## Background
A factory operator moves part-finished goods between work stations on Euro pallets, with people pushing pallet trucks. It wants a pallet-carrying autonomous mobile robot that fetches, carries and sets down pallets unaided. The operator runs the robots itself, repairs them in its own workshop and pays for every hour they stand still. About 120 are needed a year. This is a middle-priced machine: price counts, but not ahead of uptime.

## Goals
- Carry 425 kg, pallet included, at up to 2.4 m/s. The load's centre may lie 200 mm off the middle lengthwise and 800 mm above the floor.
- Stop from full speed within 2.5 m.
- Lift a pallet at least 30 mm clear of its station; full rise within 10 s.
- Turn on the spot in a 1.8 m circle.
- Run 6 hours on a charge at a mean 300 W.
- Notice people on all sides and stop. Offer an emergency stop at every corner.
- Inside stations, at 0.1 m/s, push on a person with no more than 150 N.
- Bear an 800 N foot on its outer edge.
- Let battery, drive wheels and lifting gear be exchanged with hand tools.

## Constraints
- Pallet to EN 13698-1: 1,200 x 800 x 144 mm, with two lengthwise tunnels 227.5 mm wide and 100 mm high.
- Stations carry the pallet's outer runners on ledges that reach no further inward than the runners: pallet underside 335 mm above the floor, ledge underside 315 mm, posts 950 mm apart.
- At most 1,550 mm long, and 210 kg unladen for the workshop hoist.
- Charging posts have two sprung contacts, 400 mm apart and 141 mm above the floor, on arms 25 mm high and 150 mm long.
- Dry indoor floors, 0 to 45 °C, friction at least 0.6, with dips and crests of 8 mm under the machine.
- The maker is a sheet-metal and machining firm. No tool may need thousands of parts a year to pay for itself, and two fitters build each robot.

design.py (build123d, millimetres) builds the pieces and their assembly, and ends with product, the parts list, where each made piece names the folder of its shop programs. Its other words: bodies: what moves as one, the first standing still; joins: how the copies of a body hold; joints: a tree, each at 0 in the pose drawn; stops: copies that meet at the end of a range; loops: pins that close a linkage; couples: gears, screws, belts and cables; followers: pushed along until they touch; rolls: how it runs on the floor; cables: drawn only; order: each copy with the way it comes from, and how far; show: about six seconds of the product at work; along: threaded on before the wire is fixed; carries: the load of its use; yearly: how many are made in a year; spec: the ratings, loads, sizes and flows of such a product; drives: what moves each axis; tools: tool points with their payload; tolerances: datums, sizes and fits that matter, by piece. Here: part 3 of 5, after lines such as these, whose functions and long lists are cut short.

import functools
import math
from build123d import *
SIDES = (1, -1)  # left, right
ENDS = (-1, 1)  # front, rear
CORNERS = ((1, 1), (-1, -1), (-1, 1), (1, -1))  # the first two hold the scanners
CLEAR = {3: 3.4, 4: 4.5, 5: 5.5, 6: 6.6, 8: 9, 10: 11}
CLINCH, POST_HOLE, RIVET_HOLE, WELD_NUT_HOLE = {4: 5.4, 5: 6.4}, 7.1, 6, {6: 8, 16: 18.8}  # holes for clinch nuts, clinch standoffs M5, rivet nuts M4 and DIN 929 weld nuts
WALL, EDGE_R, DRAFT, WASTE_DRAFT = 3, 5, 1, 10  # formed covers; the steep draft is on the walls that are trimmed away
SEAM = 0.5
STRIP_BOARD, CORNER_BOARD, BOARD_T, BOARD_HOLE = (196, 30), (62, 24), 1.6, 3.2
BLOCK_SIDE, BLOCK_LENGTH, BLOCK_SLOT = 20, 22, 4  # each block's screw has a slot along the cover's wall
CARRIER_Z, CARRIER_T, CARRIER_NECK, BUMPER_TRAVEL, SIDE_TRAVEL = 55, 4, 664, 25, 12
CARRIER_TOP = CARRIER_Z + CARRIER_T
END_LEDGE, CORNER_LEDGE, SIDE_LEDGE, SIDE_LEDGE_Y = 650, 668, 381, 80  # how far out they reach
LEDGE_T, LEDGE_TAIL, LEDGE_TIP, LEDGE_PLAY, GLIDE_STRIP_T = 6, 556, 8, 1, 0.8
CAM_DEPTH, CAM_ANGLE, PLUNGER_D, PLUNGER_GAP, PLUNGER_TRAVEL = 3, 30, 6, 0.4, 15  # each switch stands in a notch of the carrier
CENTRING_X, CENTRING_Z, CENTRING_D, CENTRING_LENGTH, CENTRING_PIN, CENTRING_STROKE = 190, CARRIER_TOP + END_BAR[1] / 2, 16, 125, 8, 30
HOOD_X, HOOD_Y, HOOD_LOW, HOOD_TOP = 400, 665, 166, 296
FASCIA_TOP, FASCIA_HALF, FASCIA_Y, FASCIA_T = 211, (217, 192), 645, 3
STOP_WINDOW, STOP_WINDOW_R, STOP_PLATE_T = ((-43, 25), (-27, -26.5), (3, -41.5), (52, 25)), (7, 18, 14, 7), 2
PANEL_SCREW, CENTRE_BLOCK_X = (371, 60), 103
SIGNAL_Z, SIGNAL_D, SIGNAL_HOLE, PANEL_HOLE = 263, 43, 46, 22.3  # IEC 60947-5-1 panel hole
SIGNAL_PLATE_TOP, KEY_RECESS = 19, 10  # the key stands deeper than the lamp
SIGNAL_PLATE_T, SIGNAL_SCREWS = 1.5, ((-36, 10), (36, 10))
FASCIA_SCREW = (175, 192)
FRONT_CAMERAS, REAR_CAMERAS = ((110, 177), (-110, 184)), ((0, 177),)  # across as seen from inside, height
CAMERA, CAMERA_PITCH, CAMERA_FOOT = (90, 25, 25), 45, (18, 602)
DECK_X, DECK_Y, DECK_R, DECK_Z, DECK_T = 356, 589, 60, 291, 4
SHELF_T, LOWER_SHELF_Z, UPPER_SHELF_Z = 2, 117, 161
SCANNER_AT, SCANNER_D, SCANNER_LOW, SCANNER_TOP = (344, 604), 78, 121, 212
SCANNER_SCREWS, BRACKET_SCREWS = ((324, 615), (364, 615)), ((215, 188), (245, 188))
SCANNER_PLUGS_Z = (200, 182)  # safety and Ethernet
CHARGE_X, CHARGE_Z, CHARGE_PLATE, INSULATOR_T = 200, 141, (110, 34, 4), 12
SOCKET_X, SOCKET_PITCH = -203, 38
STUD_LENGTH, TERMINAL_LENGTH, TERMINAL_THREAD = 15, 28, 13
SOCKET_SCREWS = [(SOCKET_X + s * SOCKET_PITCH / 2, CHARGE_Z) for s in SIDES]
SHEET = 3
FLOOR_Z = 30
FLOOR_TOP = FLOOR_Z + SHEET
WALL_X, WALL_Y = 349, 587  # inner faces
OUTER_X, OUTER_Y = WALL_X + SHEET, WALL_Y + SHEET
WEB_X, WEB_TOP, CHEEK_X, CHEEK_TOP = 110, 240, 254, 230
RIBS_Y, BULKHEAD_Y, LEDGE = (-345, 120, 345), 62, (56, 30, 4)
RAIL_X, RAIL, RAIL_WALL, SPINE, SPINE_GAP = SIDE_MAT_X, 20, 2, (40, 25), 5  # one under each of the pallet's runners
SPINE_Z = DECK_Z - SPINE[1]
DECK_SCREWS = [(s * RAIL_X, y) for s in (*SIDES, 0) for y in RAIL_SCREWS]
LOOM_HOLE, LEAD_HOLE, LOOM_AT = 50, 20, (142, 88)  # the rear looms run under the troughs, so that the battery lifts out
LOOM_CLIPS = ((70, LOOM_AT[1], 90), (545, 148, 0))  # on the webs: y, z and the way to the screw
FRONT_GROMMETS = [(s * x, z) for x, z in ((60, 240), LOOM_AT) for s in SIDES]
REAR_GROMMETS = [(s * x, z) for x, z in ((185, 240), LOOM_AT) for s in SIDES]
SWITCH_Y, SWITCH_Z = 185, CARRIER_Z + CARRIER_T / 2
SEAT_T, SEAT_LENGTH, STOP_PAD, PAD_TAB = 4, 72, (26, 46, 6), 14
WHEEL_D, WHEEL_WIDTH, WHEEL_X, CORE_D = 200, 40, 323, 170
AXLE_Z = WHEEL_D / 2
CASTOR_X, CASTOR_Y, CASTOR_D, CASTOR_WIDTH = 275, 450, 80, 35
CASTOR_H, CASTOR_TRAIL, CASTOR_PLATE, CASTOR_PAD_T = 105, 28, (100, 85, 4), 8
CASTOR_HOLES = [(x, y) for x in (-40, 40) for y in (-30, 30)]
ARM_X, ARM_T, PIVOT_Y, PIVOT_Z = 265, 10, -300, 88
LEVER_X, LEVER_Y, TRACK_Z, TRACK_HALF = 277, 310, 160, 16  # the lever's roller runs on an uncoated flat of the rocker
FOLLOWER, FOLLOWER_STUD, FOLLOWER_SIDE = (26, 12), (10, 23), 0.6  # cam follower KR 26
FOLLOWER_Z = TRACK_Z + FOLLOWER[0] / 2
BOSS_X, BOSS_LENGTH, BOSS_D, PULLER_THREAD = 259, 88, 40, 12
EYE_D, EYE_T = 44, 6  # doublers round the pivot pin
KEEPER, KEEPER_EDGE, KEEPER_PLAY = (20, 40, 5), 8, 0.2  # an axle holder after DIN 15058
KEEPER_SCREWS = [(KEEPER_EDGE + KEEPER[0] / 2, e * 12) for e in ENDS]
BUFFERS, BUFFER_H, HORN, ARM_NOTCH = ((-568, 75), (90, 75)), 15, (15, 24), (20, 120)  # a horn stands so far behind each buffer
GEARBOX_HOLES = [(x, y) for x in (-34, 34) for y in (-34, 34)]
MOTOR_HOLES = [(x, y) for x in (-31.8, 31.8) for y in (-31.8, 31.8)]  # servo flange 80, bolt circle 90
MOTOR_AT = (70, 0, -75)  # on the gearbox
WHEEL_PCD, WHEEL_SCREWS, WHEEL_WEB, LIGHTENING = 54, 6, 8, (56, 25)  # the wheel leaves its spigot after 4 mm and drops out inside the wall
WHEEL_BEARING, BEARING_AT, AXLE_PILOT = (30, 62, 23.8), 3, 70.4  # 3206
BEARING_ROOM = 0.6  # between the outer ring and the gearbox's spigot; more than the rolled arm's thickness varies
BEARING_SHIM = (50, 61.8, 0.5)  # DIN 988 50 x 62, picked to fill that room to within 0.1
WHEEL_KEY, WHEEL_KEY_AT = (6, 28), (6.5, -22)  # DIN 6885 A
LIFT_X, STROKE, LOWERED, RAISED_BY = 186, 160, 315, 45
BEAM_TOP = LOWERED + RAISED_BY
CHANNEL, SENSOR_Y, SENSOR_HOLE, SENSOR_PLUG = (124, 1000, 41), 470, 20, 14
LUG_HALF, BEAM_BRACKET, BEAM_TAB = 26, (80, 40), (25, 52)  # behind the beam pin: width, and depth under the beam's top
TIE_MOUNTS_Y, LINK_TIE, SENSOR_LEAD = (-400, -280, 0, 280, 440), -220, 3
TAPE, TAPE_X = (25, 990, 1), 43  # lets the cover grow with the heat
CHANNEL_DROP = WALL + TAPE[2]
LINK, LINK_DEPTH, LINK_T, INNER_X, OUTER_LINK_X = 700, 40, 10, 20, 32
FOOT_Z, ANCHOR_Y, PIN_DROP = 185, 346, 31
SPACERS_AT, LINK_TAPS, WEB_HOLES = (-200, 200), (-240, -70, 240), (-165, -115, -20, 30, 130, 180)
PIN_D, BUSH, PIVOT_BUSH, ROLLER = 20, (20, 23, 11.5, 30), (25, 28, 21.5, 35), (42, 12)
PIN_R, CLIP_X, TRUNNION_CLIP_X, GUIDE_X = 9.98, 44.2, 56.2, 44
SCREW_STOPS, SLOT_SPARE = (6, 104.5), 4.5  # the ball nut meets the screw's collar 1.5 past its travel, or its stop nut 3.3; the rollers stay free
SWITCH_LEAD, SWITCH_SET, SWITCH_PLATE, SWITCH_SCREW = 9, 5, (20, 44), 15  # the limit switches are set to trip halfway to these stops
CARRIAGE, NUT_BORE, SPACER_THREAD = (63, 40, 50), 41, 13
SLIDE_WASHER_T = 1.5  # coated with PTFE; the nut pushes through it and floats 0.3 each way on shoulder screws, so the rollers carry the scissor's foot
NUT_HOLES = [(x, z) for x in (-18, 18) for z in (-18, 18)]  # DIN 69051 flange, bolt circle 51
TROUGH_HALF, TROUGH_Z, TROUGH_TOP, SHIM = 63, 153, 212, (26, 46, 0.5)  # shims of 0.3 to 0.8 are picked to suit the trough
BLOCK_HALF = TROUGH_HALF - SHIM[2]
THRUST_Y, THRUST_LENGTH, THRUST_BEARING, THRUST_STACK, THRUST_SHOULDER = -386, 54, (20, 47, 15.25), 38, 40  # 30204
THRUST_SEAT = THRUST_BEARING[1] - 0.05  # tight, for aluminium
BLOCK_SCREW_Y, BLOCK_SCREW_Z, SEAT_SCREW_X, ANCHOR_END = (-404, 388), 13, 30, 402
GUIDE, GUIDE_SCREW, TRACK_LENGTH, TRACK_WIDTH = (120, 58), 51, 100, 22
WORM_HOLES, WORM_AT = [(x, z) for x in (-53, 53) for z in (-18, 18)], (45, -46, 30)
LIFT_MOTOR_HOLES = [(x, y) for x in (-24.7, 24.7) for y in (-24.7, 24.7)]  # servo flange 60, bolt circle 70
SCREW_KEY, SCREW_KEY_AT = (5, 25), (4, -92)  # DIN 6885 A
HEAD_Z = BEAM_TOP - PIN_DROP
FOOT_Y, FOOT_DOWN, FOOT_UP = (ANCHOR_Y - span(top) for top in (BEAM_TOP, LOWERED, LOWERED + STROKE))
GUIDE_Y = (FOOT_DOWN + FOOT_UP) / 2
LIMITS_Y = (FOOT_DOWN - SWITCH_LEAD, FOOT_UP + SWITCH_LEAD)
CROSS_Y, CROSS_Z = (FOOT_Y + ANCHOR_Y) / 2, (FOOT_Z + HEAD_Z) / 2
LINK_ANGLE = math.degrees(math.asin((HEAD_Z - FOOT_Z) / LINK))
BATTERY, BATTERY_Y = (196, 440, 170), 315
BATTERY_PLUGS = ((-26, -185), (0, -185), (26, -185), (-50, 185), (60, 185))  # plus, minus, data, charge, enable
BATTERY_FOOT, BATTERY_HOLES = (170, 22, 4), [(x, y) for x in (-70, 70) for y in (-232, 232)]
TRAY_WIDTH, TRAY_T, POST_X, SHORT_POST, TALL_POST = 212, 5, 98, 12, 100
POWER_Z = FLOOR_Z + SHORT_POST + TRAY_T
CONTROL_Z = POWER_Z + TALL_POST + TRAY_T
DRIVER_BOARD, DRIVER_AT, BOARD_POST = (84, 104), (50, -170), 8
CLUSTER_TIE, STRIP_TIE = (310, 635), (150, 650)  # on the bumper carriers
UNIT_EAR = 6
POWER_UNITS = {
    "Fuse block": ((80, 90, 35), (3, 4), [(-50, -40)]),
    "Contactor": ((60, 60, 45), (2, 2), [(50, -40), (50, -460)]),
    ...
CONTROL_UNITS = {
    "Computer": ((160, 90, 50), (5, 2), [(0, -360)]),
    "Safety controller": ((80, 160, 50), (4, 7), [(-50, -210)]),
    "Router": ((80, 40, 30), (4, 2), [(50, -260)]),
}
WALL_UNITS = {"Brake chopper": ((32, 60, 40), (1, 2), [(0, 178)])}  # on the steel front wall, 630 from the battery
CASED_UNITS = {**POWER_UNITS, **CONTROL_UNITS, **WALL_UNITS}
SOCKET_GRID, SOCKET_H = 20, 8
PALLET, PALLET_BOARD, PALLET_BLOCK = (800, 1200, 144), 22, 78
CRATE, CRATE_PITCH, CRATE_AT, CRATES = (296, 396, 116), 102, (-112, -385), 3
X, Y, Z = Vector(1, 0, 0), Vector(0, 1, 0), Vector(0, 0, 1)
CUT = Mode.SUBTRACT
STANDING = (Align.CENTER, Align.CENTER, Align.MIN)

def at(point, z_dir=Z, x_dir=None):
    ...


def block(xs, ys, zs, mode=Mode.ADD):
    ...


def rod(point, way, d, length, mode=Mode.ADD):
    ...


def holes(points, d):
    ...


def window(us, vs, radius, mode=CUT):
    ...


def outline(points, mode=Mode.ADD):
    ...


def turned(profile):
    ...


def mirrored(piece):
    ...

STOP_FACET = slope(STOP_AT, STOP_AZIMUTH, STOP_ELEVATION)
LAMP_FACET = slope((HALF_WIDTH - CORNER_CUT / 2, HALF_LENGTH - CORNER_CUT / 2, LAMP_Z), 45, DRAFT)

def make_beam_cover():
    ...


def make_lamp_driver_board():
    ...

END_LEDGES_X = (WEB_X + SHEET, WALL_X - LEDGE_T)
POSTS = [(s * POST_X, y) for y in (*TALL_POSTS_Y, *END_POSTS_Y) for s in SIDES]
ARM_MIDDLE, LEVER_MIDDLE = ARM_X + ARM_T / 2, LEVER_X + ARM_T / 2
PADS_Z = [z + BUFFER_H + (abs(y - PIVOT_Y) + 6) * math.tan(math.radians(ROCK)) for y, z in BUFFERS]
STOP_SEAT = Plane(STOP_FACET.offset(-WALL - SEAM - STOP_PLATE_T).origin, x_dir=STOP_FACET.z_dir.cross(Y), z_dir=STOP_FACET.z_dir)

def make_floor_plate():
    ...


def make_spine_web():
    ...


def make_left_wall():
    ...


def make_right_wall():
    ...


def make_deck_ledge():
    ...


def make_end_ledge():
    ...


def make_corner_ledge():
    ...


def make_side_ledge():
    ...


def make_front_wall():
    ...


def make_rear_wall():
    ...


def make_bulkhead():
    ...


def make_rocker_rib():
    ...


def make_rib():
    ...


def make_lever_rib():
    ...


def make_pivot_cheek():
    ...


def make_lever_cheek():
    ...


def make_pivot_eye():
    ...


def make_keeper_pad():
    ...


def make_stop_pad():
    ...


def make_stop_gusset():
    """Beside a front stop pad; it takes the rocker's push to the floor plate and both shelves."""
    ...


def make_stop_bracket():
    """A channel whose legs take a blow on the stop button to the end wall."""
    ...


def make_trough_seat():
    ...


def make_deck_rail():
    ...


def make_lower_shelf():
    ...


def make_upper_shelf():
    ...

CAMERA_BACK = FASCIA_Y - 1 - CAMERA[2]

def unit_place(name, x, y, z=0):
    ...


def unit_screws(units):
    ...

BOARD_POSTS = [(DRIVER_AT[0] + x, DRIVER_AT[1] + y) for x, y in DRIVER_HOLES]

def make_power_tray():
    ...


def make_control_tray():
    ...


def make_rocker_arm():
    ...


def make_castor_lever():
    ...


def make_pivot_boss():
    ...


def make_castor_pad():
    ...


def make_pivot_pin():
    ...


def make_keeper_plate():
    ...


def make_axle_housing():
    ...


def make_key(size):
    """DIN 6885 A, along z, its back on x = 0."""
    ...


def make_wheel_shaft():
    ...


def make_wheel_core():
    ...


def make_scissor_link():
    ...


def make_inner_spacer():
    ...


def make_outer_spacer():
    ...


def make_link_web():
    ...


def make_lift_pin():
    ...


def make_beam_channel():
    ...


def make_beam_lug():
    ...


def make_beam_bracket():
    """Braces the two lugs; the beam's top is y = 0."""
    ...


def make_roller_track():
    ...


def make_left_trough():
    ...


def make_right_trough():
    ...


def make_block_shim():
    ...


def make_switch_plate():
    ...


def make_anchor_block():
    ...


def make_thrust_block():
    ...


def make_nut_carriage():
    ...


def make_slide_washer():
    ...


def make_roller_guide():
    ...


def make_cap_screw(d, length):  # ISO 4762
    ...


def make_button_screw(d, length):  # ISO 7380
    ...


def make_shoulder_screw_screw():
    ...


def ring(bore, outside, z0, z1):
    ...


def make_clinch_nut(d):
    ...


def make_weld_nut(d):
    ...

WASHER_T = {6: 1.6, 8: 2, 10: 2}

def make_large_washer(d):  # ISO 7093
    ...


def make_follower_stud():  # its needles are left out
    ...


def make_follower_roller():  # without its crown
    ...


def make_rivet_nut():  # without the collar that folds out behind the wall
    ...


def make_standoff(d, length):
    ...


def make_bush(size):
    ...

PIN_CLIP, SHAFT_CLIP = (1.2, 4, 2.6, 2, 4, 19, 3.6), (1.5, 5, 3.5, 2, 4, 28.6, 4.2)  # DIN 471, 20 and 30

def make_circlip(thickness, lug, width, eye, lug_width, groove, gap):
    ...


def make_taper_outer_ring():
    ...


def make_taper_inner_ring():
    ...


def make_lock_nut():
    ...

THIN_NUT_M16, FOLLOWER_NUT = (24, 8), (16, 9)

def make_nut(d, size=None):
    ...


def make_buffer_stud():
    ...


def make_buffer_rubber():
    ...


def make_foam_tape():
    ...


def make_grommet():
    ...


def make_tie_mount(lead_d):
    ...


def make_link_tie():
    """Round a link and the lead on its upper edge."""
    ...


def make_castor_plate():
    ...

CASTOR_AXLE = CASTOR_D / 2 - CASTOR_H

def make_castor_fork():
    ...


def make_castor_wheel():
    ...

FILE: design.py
def make_tyre():
    with BuildPart() as tyre:
        add(ring(CORE_D, WHEEL_D, 0, WHEEL_WIDTH))
        fillet(tyre.edges().filter_by(GeomType.CIRCLE).group_by(SortBy.RADIUS)[-1], 4)
    return tyre.part


def make_wheel_gearbox():  # bevel and spur stages and their bearings are left out
    with BuildPart() as case:
        block((-45, 45), (-45, 45), (-14, 0))
        block((-40, 40), (-40, 40), (-115, -14))
        fillet(case.edges().filter_by(Axis.Z), 6)
        block((0, MOTOR_AT[0]), (-40, 40), (MOTOR_AT[2] - 40, MOTOR_AT[2] + 40))
        add(ring(54, WHEEL_BEARING[1] - 0.04, 0, BEARING_AT - BEARING_ROOM))  # spigot; it keeps the wheel bearing
        rod((0, 0, 0), -Z, 36, 60, CUT)
        rod((0, 0, -47.9), -Z, 68, 11, CUT)
        rod(MOTOR_AT, -X, 32, MOTOR_AT[0], CUT)
        rod(MOTOR_AT, -X, 70, 4, CUT)
        for x, y in GEARBOX_HOLES:
            rod((x, y, 0), -Z, 8, 15, CUT)
        for y, z in MOTOR_HOLES:
            rod((MOTOR_AT[0], y, MOTOR_AT[2] + z), -X, 6, 13, CUT)
    return case.part


def make_wheel_gearbox_output():
    with BuildPart() as sleeve:
        add(turned([(10, -2), (17.96, -2), (17.96, -48), (33, -48), (33, -57), (30, -58.8), (10, -58.8)]))
        block((0, 12.8), (-3, 3), (-60, 0), CUT)
    return sleeve.part


def input_sleeve(profile, shaft, key, deep):
    with BuildPart() as sleeve:
        add(turned(profile))
        rod((0, 0, 0), Z, shaft, deep, CUT)
        block((0, shaft / 2 + 2.3), (-key / 2, key / 2), (0, deep), CUT)
    return sleeve.part


def make_wheel_gearbox_input():
    return input_sleeve([(0, 5), (15.96, 5), (15.96, 52), (8, 60), (8, 69.9), (0, 69.9)], 19, 6, 35)


def servo_stator(side, length, spigot, points, hole):
    """Flange on z = 0, the socket toward +x."""
    with BuildPart() as case:
        block((-side / 2, side / 2), (-side / 2, side / 2), (-length, 0))
        chamfer(case.edges().filter_by(Axis.Z), 2)
        for x, y in points:
            rod((x, y, 0), -Z, hole, 10, CUT)
            block((math.copysign(abs(x) - hole, x), 2 * x), (math.copysign(abs(y) - hole, y), 2 * y), (-length, -10), CUT)
        rod((0, 0, 0), Z, spigot - 0.04, 3)
        rod((0, 0, -length + 20), X, 16, side / 2 + 10)
        rod((0, 0, 3), -Z, side / 4 + 0.06, length + 3, CUT)
        rod((0, 0, -14), -Z, 0.56 * side + 1, length - 28, CUT)
    return case.part


def servo_rotor(side, length, tail, shaft, key, reach):
    with BuildPart() as rotor:
        rod((0, 0, 3), -Z, side / 4, length + tail + 3)
        rod((0, 0, -14.1), -Z, 0.56 * side, length - 28.2)
        rod((0, 0, 0), Z, shaft, reach)
        block((0, shaft / 2 + 2), (-key / 2, key / 2), (8, reach - 2))
    return rotor.part


def servo_can(d, length, bore, deep):
    """A brake or encoder on a motor's tail."""
    with BuildPart() as can:
        rod((0, 0, 0), -Z, d, length)
        chamfer(can.edges().sort_by(Axis.Z)[0], 1.5)
        rod((0, 0, -length / 2), X, 12, d / 2 + 8)
        rod((0, 0, 0), -Z, bore + 0.2, deep, CUT)
    return can.part


WHEEL_MOTOR, LIFT_MOTOR = (110, 40, 20), (75, 30, 18)  # lengths of stator, brake and encoder


def make_wheel_encoder():
    with BuildPart() as encoder:
        add(servo_can(60, WHEEL_MOTOR[2], 20, 12))
        rod((0, 0, -WHEEL_MOTOR[2]), -Z, 12, SOCKET_H)  # the safe output
    return encoder.part


def make_ball_screw():  # the ball track is left plain
    collar, end = SCREW_STOPS
    with BuildPart() as screw:
        add(turned([(0, -110), (6.99, -110), (6.99, -53), (10, -53), (10, -36), (10.01, -36), (10.01, 0), (14, 0), (14, 2), (19, 2), (19, collar), (12.5, collar),
                    (12.5, end), (10, end), (10, end + 10), (0, end + 10)]))
        add(Pos(SCREW_KEY_AT[0], 0, SCREW_KEY_AT[1]) * make_key(SCREW_KEY), mode=CUT)
    return screw.part


def make_ball_nut():
    with BuildPart() as nut:
        with BuildSketch():
            Circle(31)
            Rectangle(62, 48, mode=Mode.INTERSECT)
            holes(NUT_HOLES + [(s * 25.5, 0) for s in SIDES], CLEAR[6])
        extrude(amount=-10)
        add(turned([(0, 0), (19.99, 0), (19.99, 40.2), (19.2, 41), (0, 41)]))
        Hole(12.7)
    return nut.part


@functools.cache
def make_right_worm_gearbox():  # centre distance 30, ordered with this output flange
    face, y, z = WORM_AT
    with BuildPart() as case:
        block((-32, 32), (-80, -8), (-30, z + 24))
        fillet(case.edges().filter_by(Axis.Y), 10)
        block((-61, 61), (-8, 0), (-27, 27))
        block((30, face), (y - 30, y + 30), (z - 30, z + 30))
        rod((0, 0, 0), Y, THRUST_SEAT - 0.04, 4)
        rod((0, 4, 0), -Y, 25, 80, CUT)
        rod((0, y - 9.1, 0), Y, 47, 18.2, CUT)
        rod(WORM_AT, -X, 14, 72, CUT)
        rod(WORM_AT, -X, 22, 31.1, CUT)
        rod(WORM_AT, -X, 50, 3.5, CUT)
        for u, v in WORM_HOLES:
            rod((u, 0, v), -Y, CLEAR[6], 8, CUT)
        for u, v in LIFT_MOTOR_HOLES:
            rod((face, y + u, z + v), -X, 5, 12, CUT)
    return case.part


def make_left_worm_gearbox():
    return mirrored(make_right_worm_gearbox())


def make_worm_wheel():
    middle = WORM_AT[1] - THRUST_LENGTH
    with BuildPart() as wheel:
        add(ring(14, 24.94, middle - 28, -53))
        add(ring(14, 46, middle - 9, middle + 9))
        block((0, 9.3), (-2.5, 2.5), (middle - 28, -53), CUT)
    return wheel.part


def make_worm():
    return input_sleeve([(0, 4), (10.97, 4), (10.97, 31), (6.6, 31), (6.6, 71.9), (0, 71.9)], 14, 5, 28)


def make_cable_chain():  # it lies straight on an outer link, screwed at both ends; the lead itself bends at the beam pin
    half = (LINK_TAPS[2] - LINK_TAPS[1]) / 2
    with BuildPart() as chain:
        block((10 - half, half - 10), (-4, 12), (0, 13))
        block((-half, half), (-2, 10), (2, 11), CUT)
        block((-half - 6, half + 6), (-4, 12), (0, 2))
        with Locations((0, 4, 13)), GridLocations(20, 0, 14, 1):
            Box(5, 20, 8, mode=CUT)
        for k in range(-7, 8):
            rod((k * 20, -4.6, 6), Y, 5, 0.6)
            rod((k * 20, 12, 6), Y, 5, 0.6)
        for e in ENDS:
            rod((e * half, 0, 0), Z, CLEAR[4], 2, CUT)
    return chain.part


# ---------------------------------------------------------------- bought electrics

def make_unit(name):
    """A cased unit with two fixing ears and its plugs on top."""
    (width, length, high), rows, _ = CASED_UNITS[name]
    with BuildPart() as unit:
        Box(width, length, high, align=STANDING)
        fillet(unit.edges().filter_by(Axis.Z), 25 if name == "Contactor" else 3)
        if name in ("Wheel drive", "Lift drive", "Converter", "Computer", "Brake chopper"):  # cooling ribs
            with Locations((0, 0, 4)), GridLocations(width, 10, 2, length // 10 - 2):
                Box(10, 5, high, align=STANDING, mode=CUT)
        Box(30, length + 4 * UNIT_EAR, 3, align=STANDING)
        with GridLocations(0, length + 2 * UNIT_EAR, 1, 2):
            Hole(CLEAR[4] / 2)
        with Locations((0, 0, high)), GridLocations(SOCKET_GRID, SOCKET_GRID, *rows):
            Box(14, 12, SOCKET_H, align=STANDING)
    return unit.part


def make_battery():
    width, length, high = BATTERY
    with BuildPart() as pack:
        Box(width, length, high, align=STANDING)
        fillet(pack.edges().filter_by(Axis.Z), 6)
        Box(BATTERY_FOOT[0], length + 2 * BATTERY_FOOT[1], BATTERY_FOOT[2], align=STANDING)
        for x, y in BATTERY_HOLES:
            rod((x, y, 0), Z, CLEAR[6], BATTERY_FOOT[2], CUT)
        for x, y in BATTERY_PLUGS:
            rod((x, y, high), Z, 20, SOCKET_H)
        for e in ENDS:  # handles
            block((-45, 45), (e * 110 - 6, e * 110 + 6), (high, high + 28))
            block((-38, 38), (e * 110 - 6, e * 110 + 6), (high, high + 21), CUT)
    return pack.part


def make_scanner():
    with BuildPart() as body:
        rod((0, 0, UPPER_SHELF_Z - 3), Z, SCANNER_D, SCANNER_TOP - UPPER_SHELF_Z + 3)
        fillet(body.edges().filter_by(GeomType.CIRCLE), 3)
        for z in SCANNER_PLUGS_Z:
            rod((0, 6, z), -X, 12, SCANNER_D / 2 + 6)
        for x, y in SCANNER_SCREWS:
            rod((x - SCANNER_AT[0], y - SCANNER_AT[1], SCANNER_TOP), -Z, 4, 8, CUT)
    return body.part


def make_scanner_window():
    return turned([(0, SCANNER_LOW), (36, SCANNER_LOW), (38, SCANNER_LOW + 2), (38, SCANNER_LOW + 7), (36, SCANNER_LOW + 8), (23, 153), (23, UPPER_SHELF_Z - 3), (0, UPPER_SHELF_Z - 3)])


def make_camera():
    with BuildPart() as camera:
        with BuildSketch():
            RectangleRounded(*CAMERA[:2], 10)
        extrude(amount=CAMERA[2])
        for x, d in ((-32, 8), (-17, 8), (5, 10), (33, 8)):
            rod((x, 0, CAMERA[2]), -Z, d, 1, CUT)
        for s in SIDES:
            rod((s * CAMERA_PITCH / 2, 0, 0), Z, 3, 5, CUT)
    return camera.part


def panel_device(barrel, depth, front):
    """Seats on z = 0; front is its outline outside the panel."""
    return turned([(0, -depth), (barrel / 2, -depth), (barrel / 2, 0), *front, (0, front[-1][1])])


def make_stop_button():
    return panel_device(16, 22, [(14, 0), (14, 5), (12, 6), (12, 10)])


def make_stop_head():
    with BuildPart() as head:
        rod((0, 0, 10), Z, 30, 18)
        fillet(head.edges().sort_by(Axis.Z)[-1], 2.5)
        add(turned([(0, 27), (7, 27), (11.5, 28), (0, 28)]), mode=CUT)
        with Locations((0, 0, 10)), PolarLocations(16.6, 10):
            Cylinder(2.5, 14, align=STANDING, mode=CUT)
    return head.part


def make_green_lamp():
    return panel_device(22, 30, [(SIGNAL_D / 2, 0), (SIGNAL_D / 2, 2), (19, 3.5), (12, 5.5), (4, 6)])


def make_key_switch():
    with BuildPart() as switch:
        add(panel_device(22, 30, [(11.5, 0), (11.5, 6), (10.5, 7), (8, 7), (8, 8)]))
        with BuildSketch():
            RegularPolygon(12.5, 6, major_radius=False)
        extrude(amount=4)
        with BuildSketch(Plane.YZ):
            window((-4, 4), (7, 16), 0, Mode.ADD)
            window((-11, 11), (14, 32), 7, Mode.ADD)
            holes([(0, 27)], 5)
        extrude(amount=1, both=True)
        with Locations((0, 12, 27)):  # key ring
            Torus(10, 0.8)
    return switch.part


def make_push_button(d):
    return panel_device(d, 22, [(d / 2 + 2, 0), (d / 2 + 2, 1), (d / 2, 2), (d / 2 - 2, 2), (d / 2 - 2, 1.2), (d / 2 - 2.5, 1.2), (d / 2 - 2.5, 2)])


def make_service_port():
    with BuildPart() as port:
        add(panel_device(19, 22, [(11, 0), (11, 12), (9.5, 14), (2.5, 14), (2.5, 18)]))
        with BuildSketch():
            RegularPolygon(12.5, 6, major_radius=False)
        extrude(amount=5)
        with BuildSketch(Plane.XY.offset(14)):  # the cap's tether hangs from its rivet
            with Locations((0, 10)):
                SlotCenterToCenter(20, 4, rotation=90)
        extrude(amount=1.5)
    return port.part


def make_floor_spot():
    return panel_device(12, 22, [(8, 0), (8, 2), (5, 2), (3, 3.5)])


def make_charge_socket():
    with BuildPart() as socket:
        with BuildSketch():
            SlotOverall(SOCKET_PITCH + 11, 26)
            holes([(s * SOCKET_PITCH / 2, 0) for s in SIDES], CLEAR[4])
        extrude(amount=4)
        rod((0, 0, 0), -Z, 23, 18)
        for s in SIDES:
            add(Pos(s * 7.5, 0, 0) * ring(7, 14, 4, 8))
    return socket.part


def make_charge_stud():
    return turned([(0, 0), (3, 0), (3, STUD_LENGTH), (0, STUD_LENGTH)])


def make_charge_terminal():
    return turned([(0, -TERMINAL_LENGTH), (6, -TERMINAL_LENGTH), (6, 0), (3, 0), (3, -TERMINAL_THREAD), (0, -TERMINAL_THREAD)])


# Each switch is set in its tapped hole and locked by a nut. Its barrel ends inside the sheet, out of reach of what it senses.
BARREL_END, BUMPER_BARREL, BUMPER_TAIL, LIMIT_TAIL, PLUNGER_TAIL = SHEET - 0.5, 12, 35, 16.5, 14
LIMIT_END = SHEET + BARREL_END


def make_bumper_switch():
    shoulder, bore, floor = BARREL_END - BUMPER_BARREL, PLUNGER_D / 2 + 0.02, -PLUNGER_TAIL - PLUNGER_TRAVEL
    return turned([(0, -BUMPER_TAIL), (8, -BUMPER_TAIL), (8, shoulder), (5, shoulder), (5, BARREL_END), (bore, BARREL_END), (bore, floor), (0, floor)])


def make_switch_plunger():
    r = PLUNGER_D / 2
    ball = SHEET + SIDE_TRAVEL + CAM_DEPTH - (r + PLUNGER_GAP) / math.cos(math.radians(CAM_ANGLE))
    with BuildPart() as plunger:
        rod((0, 0, -PLUNGER_TAIL), Z, PLUNGER_D, PLUNGER_TAIL + ball + r)
        fillet(plunger.edges().sort_by(Axis.Z)[-1], r - 0.1)
    return plunger.part


def make_limit_switch():
    return turned([(0, -LIMIT_TAIL), (4, -LIMIT_TAIL), (4, LIMIT_END), (0, LIMIT_END)])


def make_pallet_sensor():
    return turned([(0, -26), (12, -26), (12, -4), (9, -4), (9, 5), (0, 5)])


def make_antenna():
    return turned([(0, 0), (18, 0), (18, 8), (12, 14), (0, 14)])


# ---------------------------------------------------------------- the load

def make_pallet():
    width, length, high = PALLET
    runners = ((-width / 2, 100 - width / 2), (-72.5, 72.5), (width / 2 - 100, width / 2))
    under = PALLET_BOARD + PALLET_BLOCK
    with BuildPart() as pallet:
        for xs in runners:
            block(xs, (-length / 2, length / 2), (0, PALLET_BOARD))
        for ys in ((-length / 2, 145 - length / 2), (-72.5, 72.5), (length / 2 - 145, length / 2)):
            for xs in runners:
                block((xs[0] + 1.5, xs[1] - 1.5), (ys[0] + 3, ys[1] - 3), (PALLET_BOARD, under))
            block((-width / 2, width / 2), (ys[0] + 1.5, ys[1] - 1.5), (under, under + PALLET_BOARD))
        for x, board_width in ((-327.5, 145), (-163.75, 100), (0, 145), (163.75, 100), (327.5, 145)):
            block((x - board_width / 2, x + board_width / 2), (-length / 2, length / 2), (high - PALLET_BOARD, high))
        with GridLocations(width, length, 2, 2):
            Box(22, 22, 2 * high, rotation=(0, 0, 45), mode=CUT)
    return pallet.part


def make_crate():
    width, length, high = CRATE
    foot = high - CRATE_PITCH
    with BuildPart() as crate:
        for back, z0, z1 in ((15.5, 0, foot), (12, foot, high), (3, foot, foot + 3), (0, high - 30, high - 27), (0, high - 4, high)):
            with BuildSketch(Plane.XY.offset(z0)):
                RectangleRounded(width - 2 * back, length - 2 * back, 20 - back)
            extrude(amount=z1 - z0)
        for s in SIDES:
            block((s * 92, s * 96), (2 - length / 2, length / 2 - 2), (foot, high))
            block((2 - width / 2, width / 2 - 2), (s * 142, s * 146), (foot, high))
            block((-62, 62), (s * (length / 2 - 12), s * length / 2), (high - 38, high - 30))  # grip
        for plane, half, places in ((Plane.XZ, width / 2, length / 2 - 22), (Plane.YZ, length / 2, width / 2 - 22)):  # waisted corner ribs
            rib = [(half - 3, foot), (half - 11, foot + 30), (half - 1, high - 30), (half - 8, high - 16), (half - 1, high - 2)]
            with BuildSketch(plane.offset(places), plane.offset(-places)):
                outline(rib + [(-u, z) for u, z in rib[::-1]])
            extrude(amount=1.5, both=True)
        block((15 - width / 2, width / 2 - 15), (15 - length / 2, length / 2 - 15), (foot + 3, high), CUT)
        block((18 - width / 2, width / 2 - 18), (18 - length / 2, length / 2 - 18), (3, high), CUT)
    return crate.part


# ---------------------------------------------------------------- places

def each(*levels):
    """Every product of one place from each list, the last list running fastest."""
    return functools.reduce(lambda outer, inner: [a * b for a in outer for b in inner], levels)


def spots(points, z=0.0):
    return [Pos(x, y, z) for x, y in points]


def across(x0, thickness, y=0.0, z=0.0):
    """A plate drawn in (y, z) on each side, from x0 outward."""
    return [at((x, y, z), X, Y) for x in (x0, -x0 - thickness)]


def outward(x, y=0.0, z=0.0):
    return [at((s * x, y, z), s * X, -Y) for s in SIDES]


def up(z):
    return [Pos(0, 0, z)]


def placed(piece, *levels):
    return [place * piece for place in each(*levels)]


FLIP = [Rot(180, 0, 0)]
FRONT, REAR = [Rot(0, 0, 180)], [Location()]
BOTH_ENDS = FRONT + REAR
DIAGONAL = REAR + FRONT
END_FACE = lambda y, points: [at((x, y, z), Y, X) for x, z in points]
INSIDE_END = lambda y, points: [at((x, y, z), -Y, X) for x, z in points]


def on_corners(plane):
    flip = lambda v, s, e: Vector(s * v.X, e * v.Y, v.Z)
    return [at(flip(plane.origin, s, e), flip(plane.z_dir, s, e), flip(plane.x_dir, s, e) * s * e) for s, e in CORNERS]


def corner_spots(points, z):
    return [Pos(s * x, e * y, z) for s, e in CORNERS for x, y in points]

STOPS = on_corners(STOP_FACET.offset(-WALL - SEAM))
STOP_PLATES = each(STOPS[:2], up(-STOP_PLATE_T)) + each(STOPS[2:], [Rot(0, 180, 0)])
CORNER_LAMPS = on_corners(LAMP_FACET.offset(-WALL))
CARRIERS = each(DIAGONAL, up(CARRIER_Z)) + each(DIAGONAL, [Pos(0, 0, CARRIER_TOP) * Rot(0, 180, 0)])
CENTRE_BLOCKS = each(BOTH_ENDS, END_FACE(OUTER_Y, [(s * CENTRE_BLOCK_X, HOOD_TOP - WALL - BLOCK_SIDE / 2) for s in SIDES]))
LEFT_RIGHT = REAR + FRONT
PANEL_NUTS = each(LEFT_RIGHT, spots([(PANEL_SCREW[0], e * PANEL_SCREW[1]) for e in ENDS]))
CAMERA_BRACKETS = each(FRONT, [Pos(x, 0, 0) for x, _ in FRONT_CAMERAS]) + [Pos(x, 0, 0) for x, _ in REAR_CAMERAS]
CAMERAS = each(FRONT, END_FACE(CAMERA_BACK, FRONT_CAMERAS)) + END_FACE(CAMERA_BACK, REAR_CAMERAS)
CHARGERS = INSIDE_END(-OUTER_Y, [(s * CHARGE_X, CHARGE_Z) for s in SIDES])
FASCIA_POSTS = each(BOTH_ENDS, END_FACE(OUTER_Y, [(s * FASCIA_SCREW[0], FASCIA_SCREW[1]) for s in SIDES]))
FASCIA_OUT = FASCIA_Y + FASCIA_T
SIGNALS = [end * END_FACE(FASCIA_Y + SIGNAL_PLATE_T - deeper, [(0, SIGNAL_Z)])[0] for end, deeper in zip(BOTH_ENDS, (0, KEY_RECESS))]
SIGNAL_POSTS = each(BOTH_ENDS, END_FACE(OUTER_Y, [(x, SIGNAL_Z + z) for x, z in SIGNAL_SCREWS]))
BEHIND = up(-WALL - 3)  # a panel nut
BUMPER_SWITCHES = [at((s * WALL_X, e * SWITCH_Y, SWITCH_Z), s * X) for s, e in CORNERS]
CENTRINGS = each(BOTH_ENDS, END_FACE(OUTER_Y, [(s * CENTRING_X, CENTRING_Z) for s in SIDES]))
# A ledge's place has y outward, and lies in the middle of its thickness.
END_LEDGES, CORNER_LEDGES = ([Pos(s * (x + LEDGE_T / 2), 0, 0) * end for s in SIDES for end in BOTH_ENDS] for x in END_LEDGES_X)
SIDE_LEDGES = each(LEFT_RIGHT, spots([(0, e * SIDE_LEDGE_Y) for e in ENDS]), [Rot(0, 0, -90)])
ON_EDGE = [at((-LEDGE_T / 2, 0, 0), X, Y)]
LAMP_TIES = each(corner_spots([CLUSTER_TIE], CARRIER_TOP) + corner_spots([STRIP_TIE], CARRIER_TOP)[:2], [Rot(0, 0, 90)])
CLIPS = [at((s * (WEB_X + SHEET), y, z), s * X, Y.rotate(Axis.X, way)) for s in SIDES for y, z, way in LOOM_CLIPS]

AXLES = outward(ARM_X, 0, AXLE_Z)
PIVOTS = [at((0, y, PIVOT_Z), s * X, -e * Y) for s in SIDES for e, y in zip(ENDS, (PIVOT_Y, LEVER_Y))]
KEEPERS = each(PIVOTS, up(OUTER_X + EYE_T))
LEVER_TIPS = outward(LEVER_X, 0, FOLLOWER_Z)
LEVER_ROLLERS = each(LEVER_TIPS, up(-FOLLOWER_SIDE - FOLLOWER[1] / 2))
WHEELS = each(AXLES, up(WHEEL_X - WHEEL_WIDTH / 2 - ARM_X))
WHEEL_MOTORS = each(AXLES, [at(MOTOR_AT, -X, -Z)])
CASTORS = [Pos(s * CASTOR_X, e * CASTOR_Y, CASTOR_H) for e in ENDS for s in SIDES]
ROCKER_BUFFERS = [Pos(s * ARM_MIDDLE, y, z) for s in SIDES for y, z in BUFFERS]
STOP_PADS = [Pos(s * ARM_MIDDLE, y, z) * end for s in SIDES for end, y, z in zip(BOTH_ENDS, (-WALL_Y, RIBS_Y[1] - SHEET / 2), PADS_Z)]
TROUGH_SEATS = [at((s * LIFT_X, e * (RIBS_Y[2] + SHEET / 2), TROUGH_Z - SEAT_T / 2), s * e * Z, s * X) * Pos(0, 0, -SEAT_T / 2) for s in SIDES for e in ENDS]
ROCKER_RIBS, RIBS, LEVER_RIBS = ([at((0, y + s * SHEET / 2, 0), -s * Y, s * X) for s in SIDES] for y in RIBS_Y)
WEBS, CHEEKS, BULKHEAD = across(WEB_X, SHEET), across(CHEEK_X, SHEET), at((0, BULKHEAD_Y, 0), -Y, X)
CAMERA_FEET = each(CAMERA_BRACKETS, spots([(s * CAMERA_FOOT[0], CAMERA_FOOT[1]) for s in SIDES]))

LIFTS = [Pos(s * LIFT_X, 0, 0) for s in SIDES]
BEAMS = each(LIFTS, up(BEAM_TOP))
SEAT_SCREWS = each(LIFTS, spots([(k * SEAT_SCREW_X, y) for y in BLOCK_SCREW_Y for k in SIDES], TROUGH_Z - SEAT_T), FLIP)
# A pair of links has x across, y toward its top pin and z out of its upper edge.
INNER_PAIR = Pos(0, CROSS_Y, CROSS_Z) * Rot(0, 0, 180) * Rot(LINK_ANGLE, 0, 0)
OUTER_PAIR = Pos(0, CROSS_Y, CROSS_Z) * Rot(LINK_ANGLE, 0, 0)
PAIRS = ((INNER_PAIR, INNER_X), (OUTER_PAIR, OUTER_LINK_X))
PINS = ((ANCHOR_Y, FOOT_Z), (CROSS_Y, CROSS_Z), (FOOT_Y, HEAD_Z), (ANCHOR_Y, HEAD_Z))  # anchor, crossing, rollers, beam
SCREWS = each(LIFTS, [at((0, THRUST_Y, FOOT_Z), Y, X)])
NUTS = each(LIFTS, [at((0, FOOT_Y - CARRIAGE[1] / 2, FOOT_Z), Y, X)])
TAPERS = each(SCREWS, [Pos(0, 0, -THRUST_BEARING[2]), at((0, 0, THRUST_BEARING[2] - THRUST_STACK), -Z)])
WORM_BOXES = each(LIFTS, [Pos(0, THRUST_Y - THRUST_LENGTH, FOOT_Z)])
LIFT_MOTORS = [box * at((-s * WORM_AT[0], *WORM_AT[1:]), s * X, -Z) for box, s in zip(WORM_BOXES, SIDES)]
LIMIT_SWITCHES = [at((s * (LIFT_X - TROUGH_HALF - 2 * SHEET), y, FOOT_Z), s * X, Y) for s in SIDES for y in LIMITS_Y]
PALLET_SENSORS = each(BEAMS, spots([(0, e * SENSOR_Y) for e in ENDS], -CHANNEL_DROP - SHEET))
CHAIN_X = OUTER_LINK_X + LINK_T / 2


def unit_places(name):
    if name in WALL_UNITS:
        return each(END_FACE(-WALL_Y, WALL_UNITS[name][2]), [unit_place(name, 0, 0)])
    units, z = (POWER_UNITS, POWER_Z) if name in POWER_UNITS else (CONTROL_UNITS, CONTROL_Z)
    return [unit_place(name, x, y, z) for x, y in units[name][2]]


if __name__ == "__main__":
    assembly = Compound(children=[
        Pos(0, 0, FLOOR_Z) * make_floor_plate(),  # Floor plate-1
        *placed(make_spine_web(), WEBS),  # Spine web
        across(WALL_X, SHEET)[0] * make_left_wall(),  # Left wall-1
        across(WALL_X, SHEET)[1] * make_right_wall(),  # Right wall-1
        Rot(0, 0, 180) * at((0, OUTER_Y, 0), -Y, X) * make_front_wall(),  # Front wall-1
        at((0, OUTER_Y, 0), -Y, X) * make_rear_wall(),  # Rear wall-1
        BULKHEAD * make_bulkhead(),  # Bulkhead-1
        *placed(make_deck_ledge(), BOTH_ENDS, [Pos(0, WALL_Y - LEDGE[1] / 2, SPINE_Z - LEDGE[2])]),  # Deck ledge
        *placed(make_rocker_rib(), ROCKER_RIBS),  # Rocker rib
        *placed(make_rib(), RIBS),  # Rib
        *placed(make_lever_rib(), LEVER_RIBS),  # Lever rib
        *placed(make_pivot_cheek(), CHEEKS),  # Pivot cheek
        *placed(make_lever_cheek(), CHEEKS),  # Lever cheek
        *placed(make_pivot_eye(), PIVOTS, up(CHEEK_X - EYE_T)),  # Pivot eye
        *placed(make_keeper_pad(), KEEPERS, up(-EYE_T)),  # Keeper pad
        *placed(make_stop_bracket(), on_corners(STOP_SEAT)),  # Stop bracket
        *placed(make_stop_pad(), STOP_PADS),  # Stop pad
        *placed(make_stop_gusset(), CHEEKS),  # Stop gusset
        *placed(make_trough_seat(), TROUGH_SEATS),  # Trough seat
        *placed(make_end_ledge(), END_LEDGES, ON_EDGE),  # End ledge
        *placed(make_corner_ledge(), CORNER_LEDGES, ON_EDGE),  # Corner ledge
        *placed(make_side_ledge(), SIDE_LEDGES, ON_EDGE),  # Side ledge
        *placed(make_deck_rail(), [Pos(s * RAIL_X, 0, DECK_Z - RAIL / 2) for s in SIDES]),  # Deck rail
        *placed(make_lower_shelf(), BOTH_ENDS, up(LOWER_SHELF_Z)),  # Lower shelf
        *placed(make_upper_shelf(), BOTH_ENDS, up(UPPER_SHELF_Z)),  # Upper shelf
        *placed(ring(5, POST_HOLE, 0, SHORT_POST), spots(POSTS, FLOOR_Z)),  # Short standoff
        *placed(make_weld_nut(6), [Pos(0, BATTERY_Y, FLOOR_Z)], spots(BATTERY_HOLES), FLIP),  # Battery nut
        *placed(make_weld_nut(CENTRING_D), CENTRINGS, up(-SHEET), FLIP),  # Centring nut
        *placed(make_clinch_nut(5), SIGNAL_POSTS, up(-SHEET), FLIP),  # Signal nut
        *placed(make_clinch_nut(5), FASCIA_POSTS, up(-SHEET), FLIP),  # Fascia nut
        *placed(make_clinch_nut(4), BOTH_ENDS, INSIDE_END(WALL_Y, BRACKET_SCREWS)),  # Bracket nut
        *placed(make_clinch_nut(4), INSIDE_END(WALL_Y, SOCKET_SCREWS)),  # Socket nut
        *placed(make_clinch_nut(4), CAMERA_FEET, up(UPPER_SHELF_Z), FLIP),  # Shelf nut
        *placed(make_rivet_nut(), spots(DECK_SCREWS, DECK_Z)),  # Rivet nut

        *placed(make_rocker_arm(), across(ARM_X, ARM_T)),  # Rocker arm
        *placed(make_castor_lever(), across(LEVER_X, ARM_T)),  # Castor lever
        *placed(make_pivot_boss(), PIVOTS, up(BOSS_X)),  # Pivot boss
        *placed(make_castor_pad(), CASTORS),  # Castor pad
        *placed(make_bush(PIVOT_BUSH), PIVOTS, [at((0, 0, BOSS_X), -Z), Pos(0, 0, BOSS_X + BOSS_LENGTH)]),  # Pivot bush
        *placed(make_pivot_pin(), KEEPERS),  # Pivot pin
        *placed(make_keeper_plate(), KEEPERS),  # Keeper plate
        *placed(make_button_screw(5, 10), KEEPERS, spots(KEEPER_SCREWS, KEEPER[2])),  # Keeper screw, thread lock
        *placed(make_follower_stud(), LEVER_TIPS),  # Follower stud
        *placed(make_follower_roller(), LEVER_ROLLERS),  # Follower roller
        *placed(ring(10.5, 20, 0, WASHER_T[10]), LEVER_TIPS, up(ARM_T)),  # Follower washer
        *placed(make_nut(10, FOLLOWER_NUT), LEVER_TIPS, up(ARM_T + WASHER_T[10])),  # Follower nut
        *placed(make_buffer_stud(), ROCKER_BUFFERS),  # Buffer stud
        *placed(make_buffer_rubber(), ROCKER_BUFFERS),  # Buffer rubber
        *placed(make_axle_housing(), AXLES),  # Axle housing
        *placed(ring(41.1, WHEEL_BEARING[1], 0, WHEEL_BEARING[2]), AXLES, up(BEARING_AT)),  # Wheel bearing outer ring
        *placed(ring(WHEEL_BEARING[0], 41, 0, WHEEL_BEARING[2]), AXLES, up(BEARING_AT)),  # Wheel bearing inner ring
        *placed(ring(*BEARING_SHIM[:2], -BEARING_SHIM[2], 0), AXLES, up(BEARING_AT)),  # Wheel bearing shim
        *placed(make_wheel_shaft(), AXLES),  # Wheel shaft
        *placed(make_circlip(*SHAFT_CLIP), AXLES, up(BEARING_AT - 1.55)),  # Shaft circlip
        *placed(make_key(WHEEL_KEY), AXLES, [Pos(WHEEL_KEY_AT[0], 0, WHEEL_KEY_AT[1])]),  # Wheel key
        *placed(make_wheel_core(), WHEELS),  # Wheel core
        *placed(make_tyre(), WHEELS),  # Tyre
        *placed(make_cap_screw(8, 16), WHEELS, up(WHEEL_WEB), PolarLocations(WHEEL_PCD / 2, WHEEL_SCREWS).locations),  # Wheel screw, thread lock
        *placed(make_wheel_gearbox(), AXLES),  # Wheel gearbox
        *placed(make_wheel_gearbox_output(), AXLES),  # Wheel gearbox output
        *placed(make_wheel_gearbox_input(), WHEEL_MOTORS),  # Wheel gearbox input
        *placed(make_cap_screw(8, 30), AXLES, spots(GEARBOX_HOLES, ARM_T + 8)),  # Gearbox screw, thread lock
        *placed(servo_stator(80, WHEEL_MOTOR[0], 70, MOTOR_HOLES, CLEAR[6]), WHEEL_MOTORS),  # Wheel motor stator
        *placed(servo_rotor(80, WHEEL_MOTOR[0], 50, 19, 6, 35), WHEEL_MOTORS),  # Wheel motor rotor
        *placed(servo_can(76, WHEEL_MOTOR[1], 20, WHEEL_MOTOR[1]), WHEEL_MOTORS, up(-WHEEL_MOTOR[0])),  # Wheel brake
        *placed(make_wheel_encoder(), WHEEL_MOTORS, up(-sum(WHEEL_MOTOR[:2]))),  # Wheel encoder
        *placed(make_cap_screw(6, 20), WHEEL_MOTORS, spots(MOTOR_HOLES, -10), FLIP),  # Wheel motor screw, thread lock
        *placed(make_castor_plate(), CASTORS),  # Castor plate
        *placed(make_castor_fork(), CASTORS),  # Castor fork
        *placed(make_castor_wheel(), CASTORS, [at((0, CASTOR_TRAIL, CASTOR_AXLE), X)]),  # Castor wheel
        *placed(make_cap_screw(8, 12), CASTORS, spots(CASTOR_HOLES, -CASTOR_PLATE[2]), FLIP),  # Castor screw, thread lock

        Pos(LIFT_X, 0, FOOT_Z) * make_left_trough(),  # Left trough-1
        Pos(-LIFT_X, 0, FOOT_Z) * make_right_trough(),  # Right trough-1
        *placed(make_anchor_block(), LIFTS, [Pos(0, ANCHOR_Y, FOOT_Z)]),  # Anchor block
        *placed(make_thrust_block(), LIFTS, [Pos(0, THRUST_Y, FOOT_Z)]),  # Thrust block
        *placed(make_block_shim(), LIFTS, [side for y in BLOCK_SCREW_Y for side in across(BLOCK_HALF, SHIM[2], y, FOOT_Z)]),  # Block shim
        *placed(make_button_screw(10, 20), LIFTS, [at((k * (TROUGH_HALF + SHEET), y, FOOT_Z + e * BLOCK_SCREW_Z), k * X) for k in SIDES for y in BLOCK_SCREW_Y for e in ENDS]),  # Block screw, thread lock
        *placed(make_large_washer(8), SEAT_SCREWS),  # Trough washer
        *placed(make_cap_screw(8, 25), SEAT_SCREWS, up(WASHER_T[8])),  # Trough screw, thread lock
        *placed(make_roller_guide(), LIFTS, across(GUIDE_X, ROLLER[1], GUIDE_Y, FOOT_Z)),  # Roller guide
        *placed(make_cap_screw(6, 12), LIFTS, spots([(k * (GUIDE_X + ROLLER[1] / 2), GUIDE_Y + e * GUIDE_SCREW) for k in SIDES for e in ENDS], TROUGH_Z), FLIP),  # Guide screw, thread lock
        *placed(make_scissor_link(), LIFTS, [pair * side for pair, x in PAIRS for side in across(x, LINK_T)]),  # Scissor link
        *placed(make_bush(BUSH), LIFTS, [pair * at((k * (x + LINK_T), n * LINK / 2, 0), k * X) for pair, x in PAIRS for k in SIDES for n in (-1, 0, 1)]),  # Link bush
        *placed(make_inner_spacer(), LIFTS, [INNER_PAIR * at((0, y, 0), X) for y in SPACERS_AT]),  # Inner spacer
        *placed(make_outer_spacer(), LIFTS, [OUTER_PAIR * at((0, y, 0), X) for y in SPACERS_AT]),  # Outer spacer
        *placed(make_cap_screw(8, 20), LIFTS, [pair * at((k * (x + LINK_T), y, 0), k * X) for pair, x in PAIRS for k in SIDES for y in SPACERS_AT]),  # Spacer screw, thread lock
        *placed(make_link_web(), LIFTS, [INNER_PAIR * at((0, 0, LINK_DEPTH / 2), Z, Y)]),  # Link web
        *placed(make_button_screw(4, 8), LIFTS, [INNER_PAIR], spots([(k * (INNER_X + LINK_T / 2), y) for k in SIDES for y in LINK_TAPS], LINK_DEPTH / 2 + SHELF_T)),  # Web screw, thread lock
        *placed(make_cable_chain(), LIFTS, [OUTER_PAIR * at((k * CHAIN_X, sum(LINK_TAPS[1:]) / 2, LINK_DEPTH / 2), Z, -k * Y) for k in SIDES]),  # Cable chain
        *placed(make_button_screw(4, 8), LIFTS, [OUTER_PAIR], spots([(k * CHAIN_X, y) for k in SIDES for y in LINK_TAPS[1:]], LINK_DEPTH / 2 + 2)),  # Chain screw, thread lock
        *placed(make_lift_pin(), LIFTS, [at((0, y, z), X) for y, z in PINS]),  # Lift pin
        *placed(make_circlip(*PIN_CLIP), LIFTS, [p for y, z in PINS for p in outward(CLIP_X + 0.05, y, z)] + outward(TRUNNION_CLIP_X + 0.05, FOOT_Y, FOOT_Z)),  # Pin circlip
        *placed(ring(PIN_D, ROLLER[0], 0, ROLLER[1]), LIFTS, outward(OUTER_LINK_X, FOOT_Y, HEAD_Z) + outward(GUIDE_X, FOOT_Y, FOOT_Z)),  # Track roller
        *placed(make_nut_carriage(), LIFTS, [Pos(0, FOOT_Y, FOOT_Z)]),  # Nut carriage
        *placed(make_slide_washer(), NUTS, FLIP),  # Slide washer
        *placed(make_ball_nut(), NUTS, up(-SLIDE_WASHER_T)),  # Ball nut
        *placed(make_shoulder_screw_screw(), NUTS, spots(NUT_HOLES), FLIP),  # Flange screw, thread lock
        *placed(make_ball_screw(), SCREWS),  # Ball screw
        *placed(make_taper_outer_ring(), TAPERS),  # Thrust bearing outer ring
        *placed(make_taper_inner_ring(), TAPERS),  # Thrust bearing inner ring
        *placed(make_lock_nut(), SCREWS, each(up(-THRUST_STACK), FLIP) + up(SCREW_STOPS[1])),  # Lock nut
        *placed(make_key(SCREW_KEY), SCREWS, [Pos(SCREW_KEY_AT[0], 0, SCREW_KEY_AT[1])]),  # Spindle key
        WORM_BOXES[0] * make_left_worm_gearbox(),  # Left worm gearbox-1
        WORM_BOXES[1] * make_right_worm_gearbox(),  # Right worm gearbox-1
        *placed(make_worm_wheel(), SCREWS),  # Worm wheel
        *placed(make_worm(), LIFT_MOTORS),  # Worm
        *placed(make_cap_screw(6, 20), WORM_BOXES, INSIDE_END(-8, WORM_HOLES)),  # Worm gearbox screw, thread lock
        *placed(servo_stator(60, LIFT_MOTOR[0], 50, LIFT_MOTOR_HOLES, CLEAR[5]), LIFT_MOTORS),  # Lift motor stator
        *placed(servo_rotor(60, LIFT_MOTOR[0], 38, 14, 5, 28), LIFT_MOTORS),  # Lift motor rotor
        *placed(servo_can(58, LIFT_MOTOR[1], 15, LIFT_MOTOR[1]), LIFT_MOTORS, up(-LIFT_MOTOR[0])),  # Lift brake
        *placed(servo_can(50, LIFT_MOTOR[2], 15, 10), LIFT_MOTORS, up(-sum(LIFT_MOTOR[:2]))),  # Lift encoder
        *placed(make_cap_screw(5, 20), LIFT_MOTORS, spots(LIFT_MOTOR_HOLES, -10), FLIP),  # Lift motor screw, thread lock
        *placed(make_switch_plate(), LIMIT_SWITCHES),  # Switch plate
        *placed(make_button_screw(4, 6), LIMIT_SWITCHES, spots([(0, k * SWITCH_SCREW) for k in SIDES]), FLIP),  # Switch plate screw, thread lock
        *placed(make_limit_switch(), LIMIT_SWITCHES),  # Limit switch
        *placed(make_nut(8), LIMIT_SWITCHES, FLIP),  # Thin nut M8
        *placed(make_beam_channel(), BEAMS, up(-CHANNEL_DROP)),  # Beam channel
        *placed(make_beam_lug(), LIFTS, across(OUTER_LINK_X - SEAM - LINK_T, LINK_T, ANCHOR_Y, HEAD_Z)),  # Beam lug
        *placed(make_beam_bracket(), BEAMS, [at((0, ANCHOR_Y + LUG_HALF + SHEET, 0), -Y, X)]),  # Beam bracket
        *placed(make_roller_track(), LIFTS, [Pos(0, GUIDE_Y, HEAD_Z)], LEFT_RIGHT, [Pos(OUTER_LINK_X, 0, 0)]),  # Roller track
        *placed(make_foam_tape(), BEAMS, spots([(s * TAPE_X, 0) for s in SIDES], -CHANNEL_DROP)),  # Foam tape
        *placed(make_beam_cover(), BEAMS),  # Beam cover
        *placed(make_pallet_sensor(), PALLET_SENSORS),  # Pallet sensor
        *placed(make_nut(18), PALLET_SENSORS, FLIP),  # Panel nut M18
        *placed(make_tie_mount(SENSOR_LEAD), BEAMS, spots([(0, y) for y in TIE_MOUNTS_Y], -CHANNEL_DROP - SHEET), FLIP),  # Tie mount
        *placed(make_link_tie(), LIFTS, [OUTER_PAIR * at((k * CHAIN_X, LINK_TIE, 0), -Y, X) for k in SIDES]),  # Cable tie

        Pos(0, BATTERY_Y, FLOOR_TOP) * make_battery(),  # Battery-1
        *placed(make_cap_screw(6, 12), [Pos(0, BATTERY_Y, FLOOR_TOP + BATTERY_FOOT[2])], spots(BATTERY_HOLES)),  # Battery screw, thread lock
        *placed(make_standoff(5, TALL_POST), spots(POSTS[:4], POWER_Z)),  # Tall standoff
        Pos(0, 0, POWER_Z - TRAY_T) * make_power_tray(),  # Power tray-1
        Pos(0, 0, CONTROL_Z - TRAY_T) * make_control_tray(),  # Control tray-1
        *placed(make_button_screw(5, 10), spots(POSTS[:4], CONTROL_Z) + spots(POSTS[4:], POWER_Z)),  # Tray screw, thread lock
        *placed(make_unit("Fuse block"), unit_places("Fuse block")),  # Fuse block
        *placed(make_unit("Contactor"), unit_places("Contactor")),  # Contactor
        *placed(make_unit("Wheel drive"), unit_places("Wheel drive")),  # Wheel drive
        *placed(make_unit("Lift drive"), unit_places("Lift drive")),  # Lift drive
        *placed(make_unit("Converter"), unit_places("Converter")),  # Converter
        *placed(make_unit("Motion controller"), unit_places("Motion controller")),  # Motion controller
        *placed(make_unit("Brake chopper"), unit_places("Brake chopper")),  # Brake chopper
        *placed(make_unit("Precharge relay"), unit_places("Precharge relay")),  # Precharge relay
        *placed(make_unit("Sounder"), unit_places("Sounder")),  # Sounder
        *placed(make_unit("Computer"), unit_places("Computer")),  # Computer
        *placed(make_unit("Safety controller"), unit_places("Safety controller")),  # Safety controller
        *placed(make_unit("Router"), unit_places("Router")),  # Router
        *placed(make_button_screw(4, 8), spots(unit_screws(POWER_UNITS)[:-2], POWER_Z + 3) + spots(unit_screws(CONTROL_UNITS), CONTROL_Z + 3) + END_FACE(3 - WALL_Y, unit_screws(WALL_UNITS))),  # Unit screw, thread lock
        *placed(make_button_screw(4, 8), spots(unit_screws(POWER_UNITS)[-2:], POWER_Z + 3)),  # Sounder screw, nylon patch
        *placed(make_standoff(3, BOARD_POST), spots(BOARD_POSTS, CONTROL_Z)),  # Board standoff
        Pos(*DRIVER_AT, CONTROL_Z + BOARD_POST) * make_lamp_driver_board(),  # Lamp driver board-1
        *placed(make_cap_screw(3, 6), spots(BOARD_POSTS, CONTROL_Z + BOARD_POST + BOARD_T)),  # Board screw, thread lock
        *placed(make_grommet(), each(FRONT, END_FACE(WALL_Y, FRONT_GROMMETS)) + END_FACE(WALL_Y, REAR_GROMMETS) + each(RIBS + LEVER_RIBS, spots([LOOM_AT]))),  # Grommet
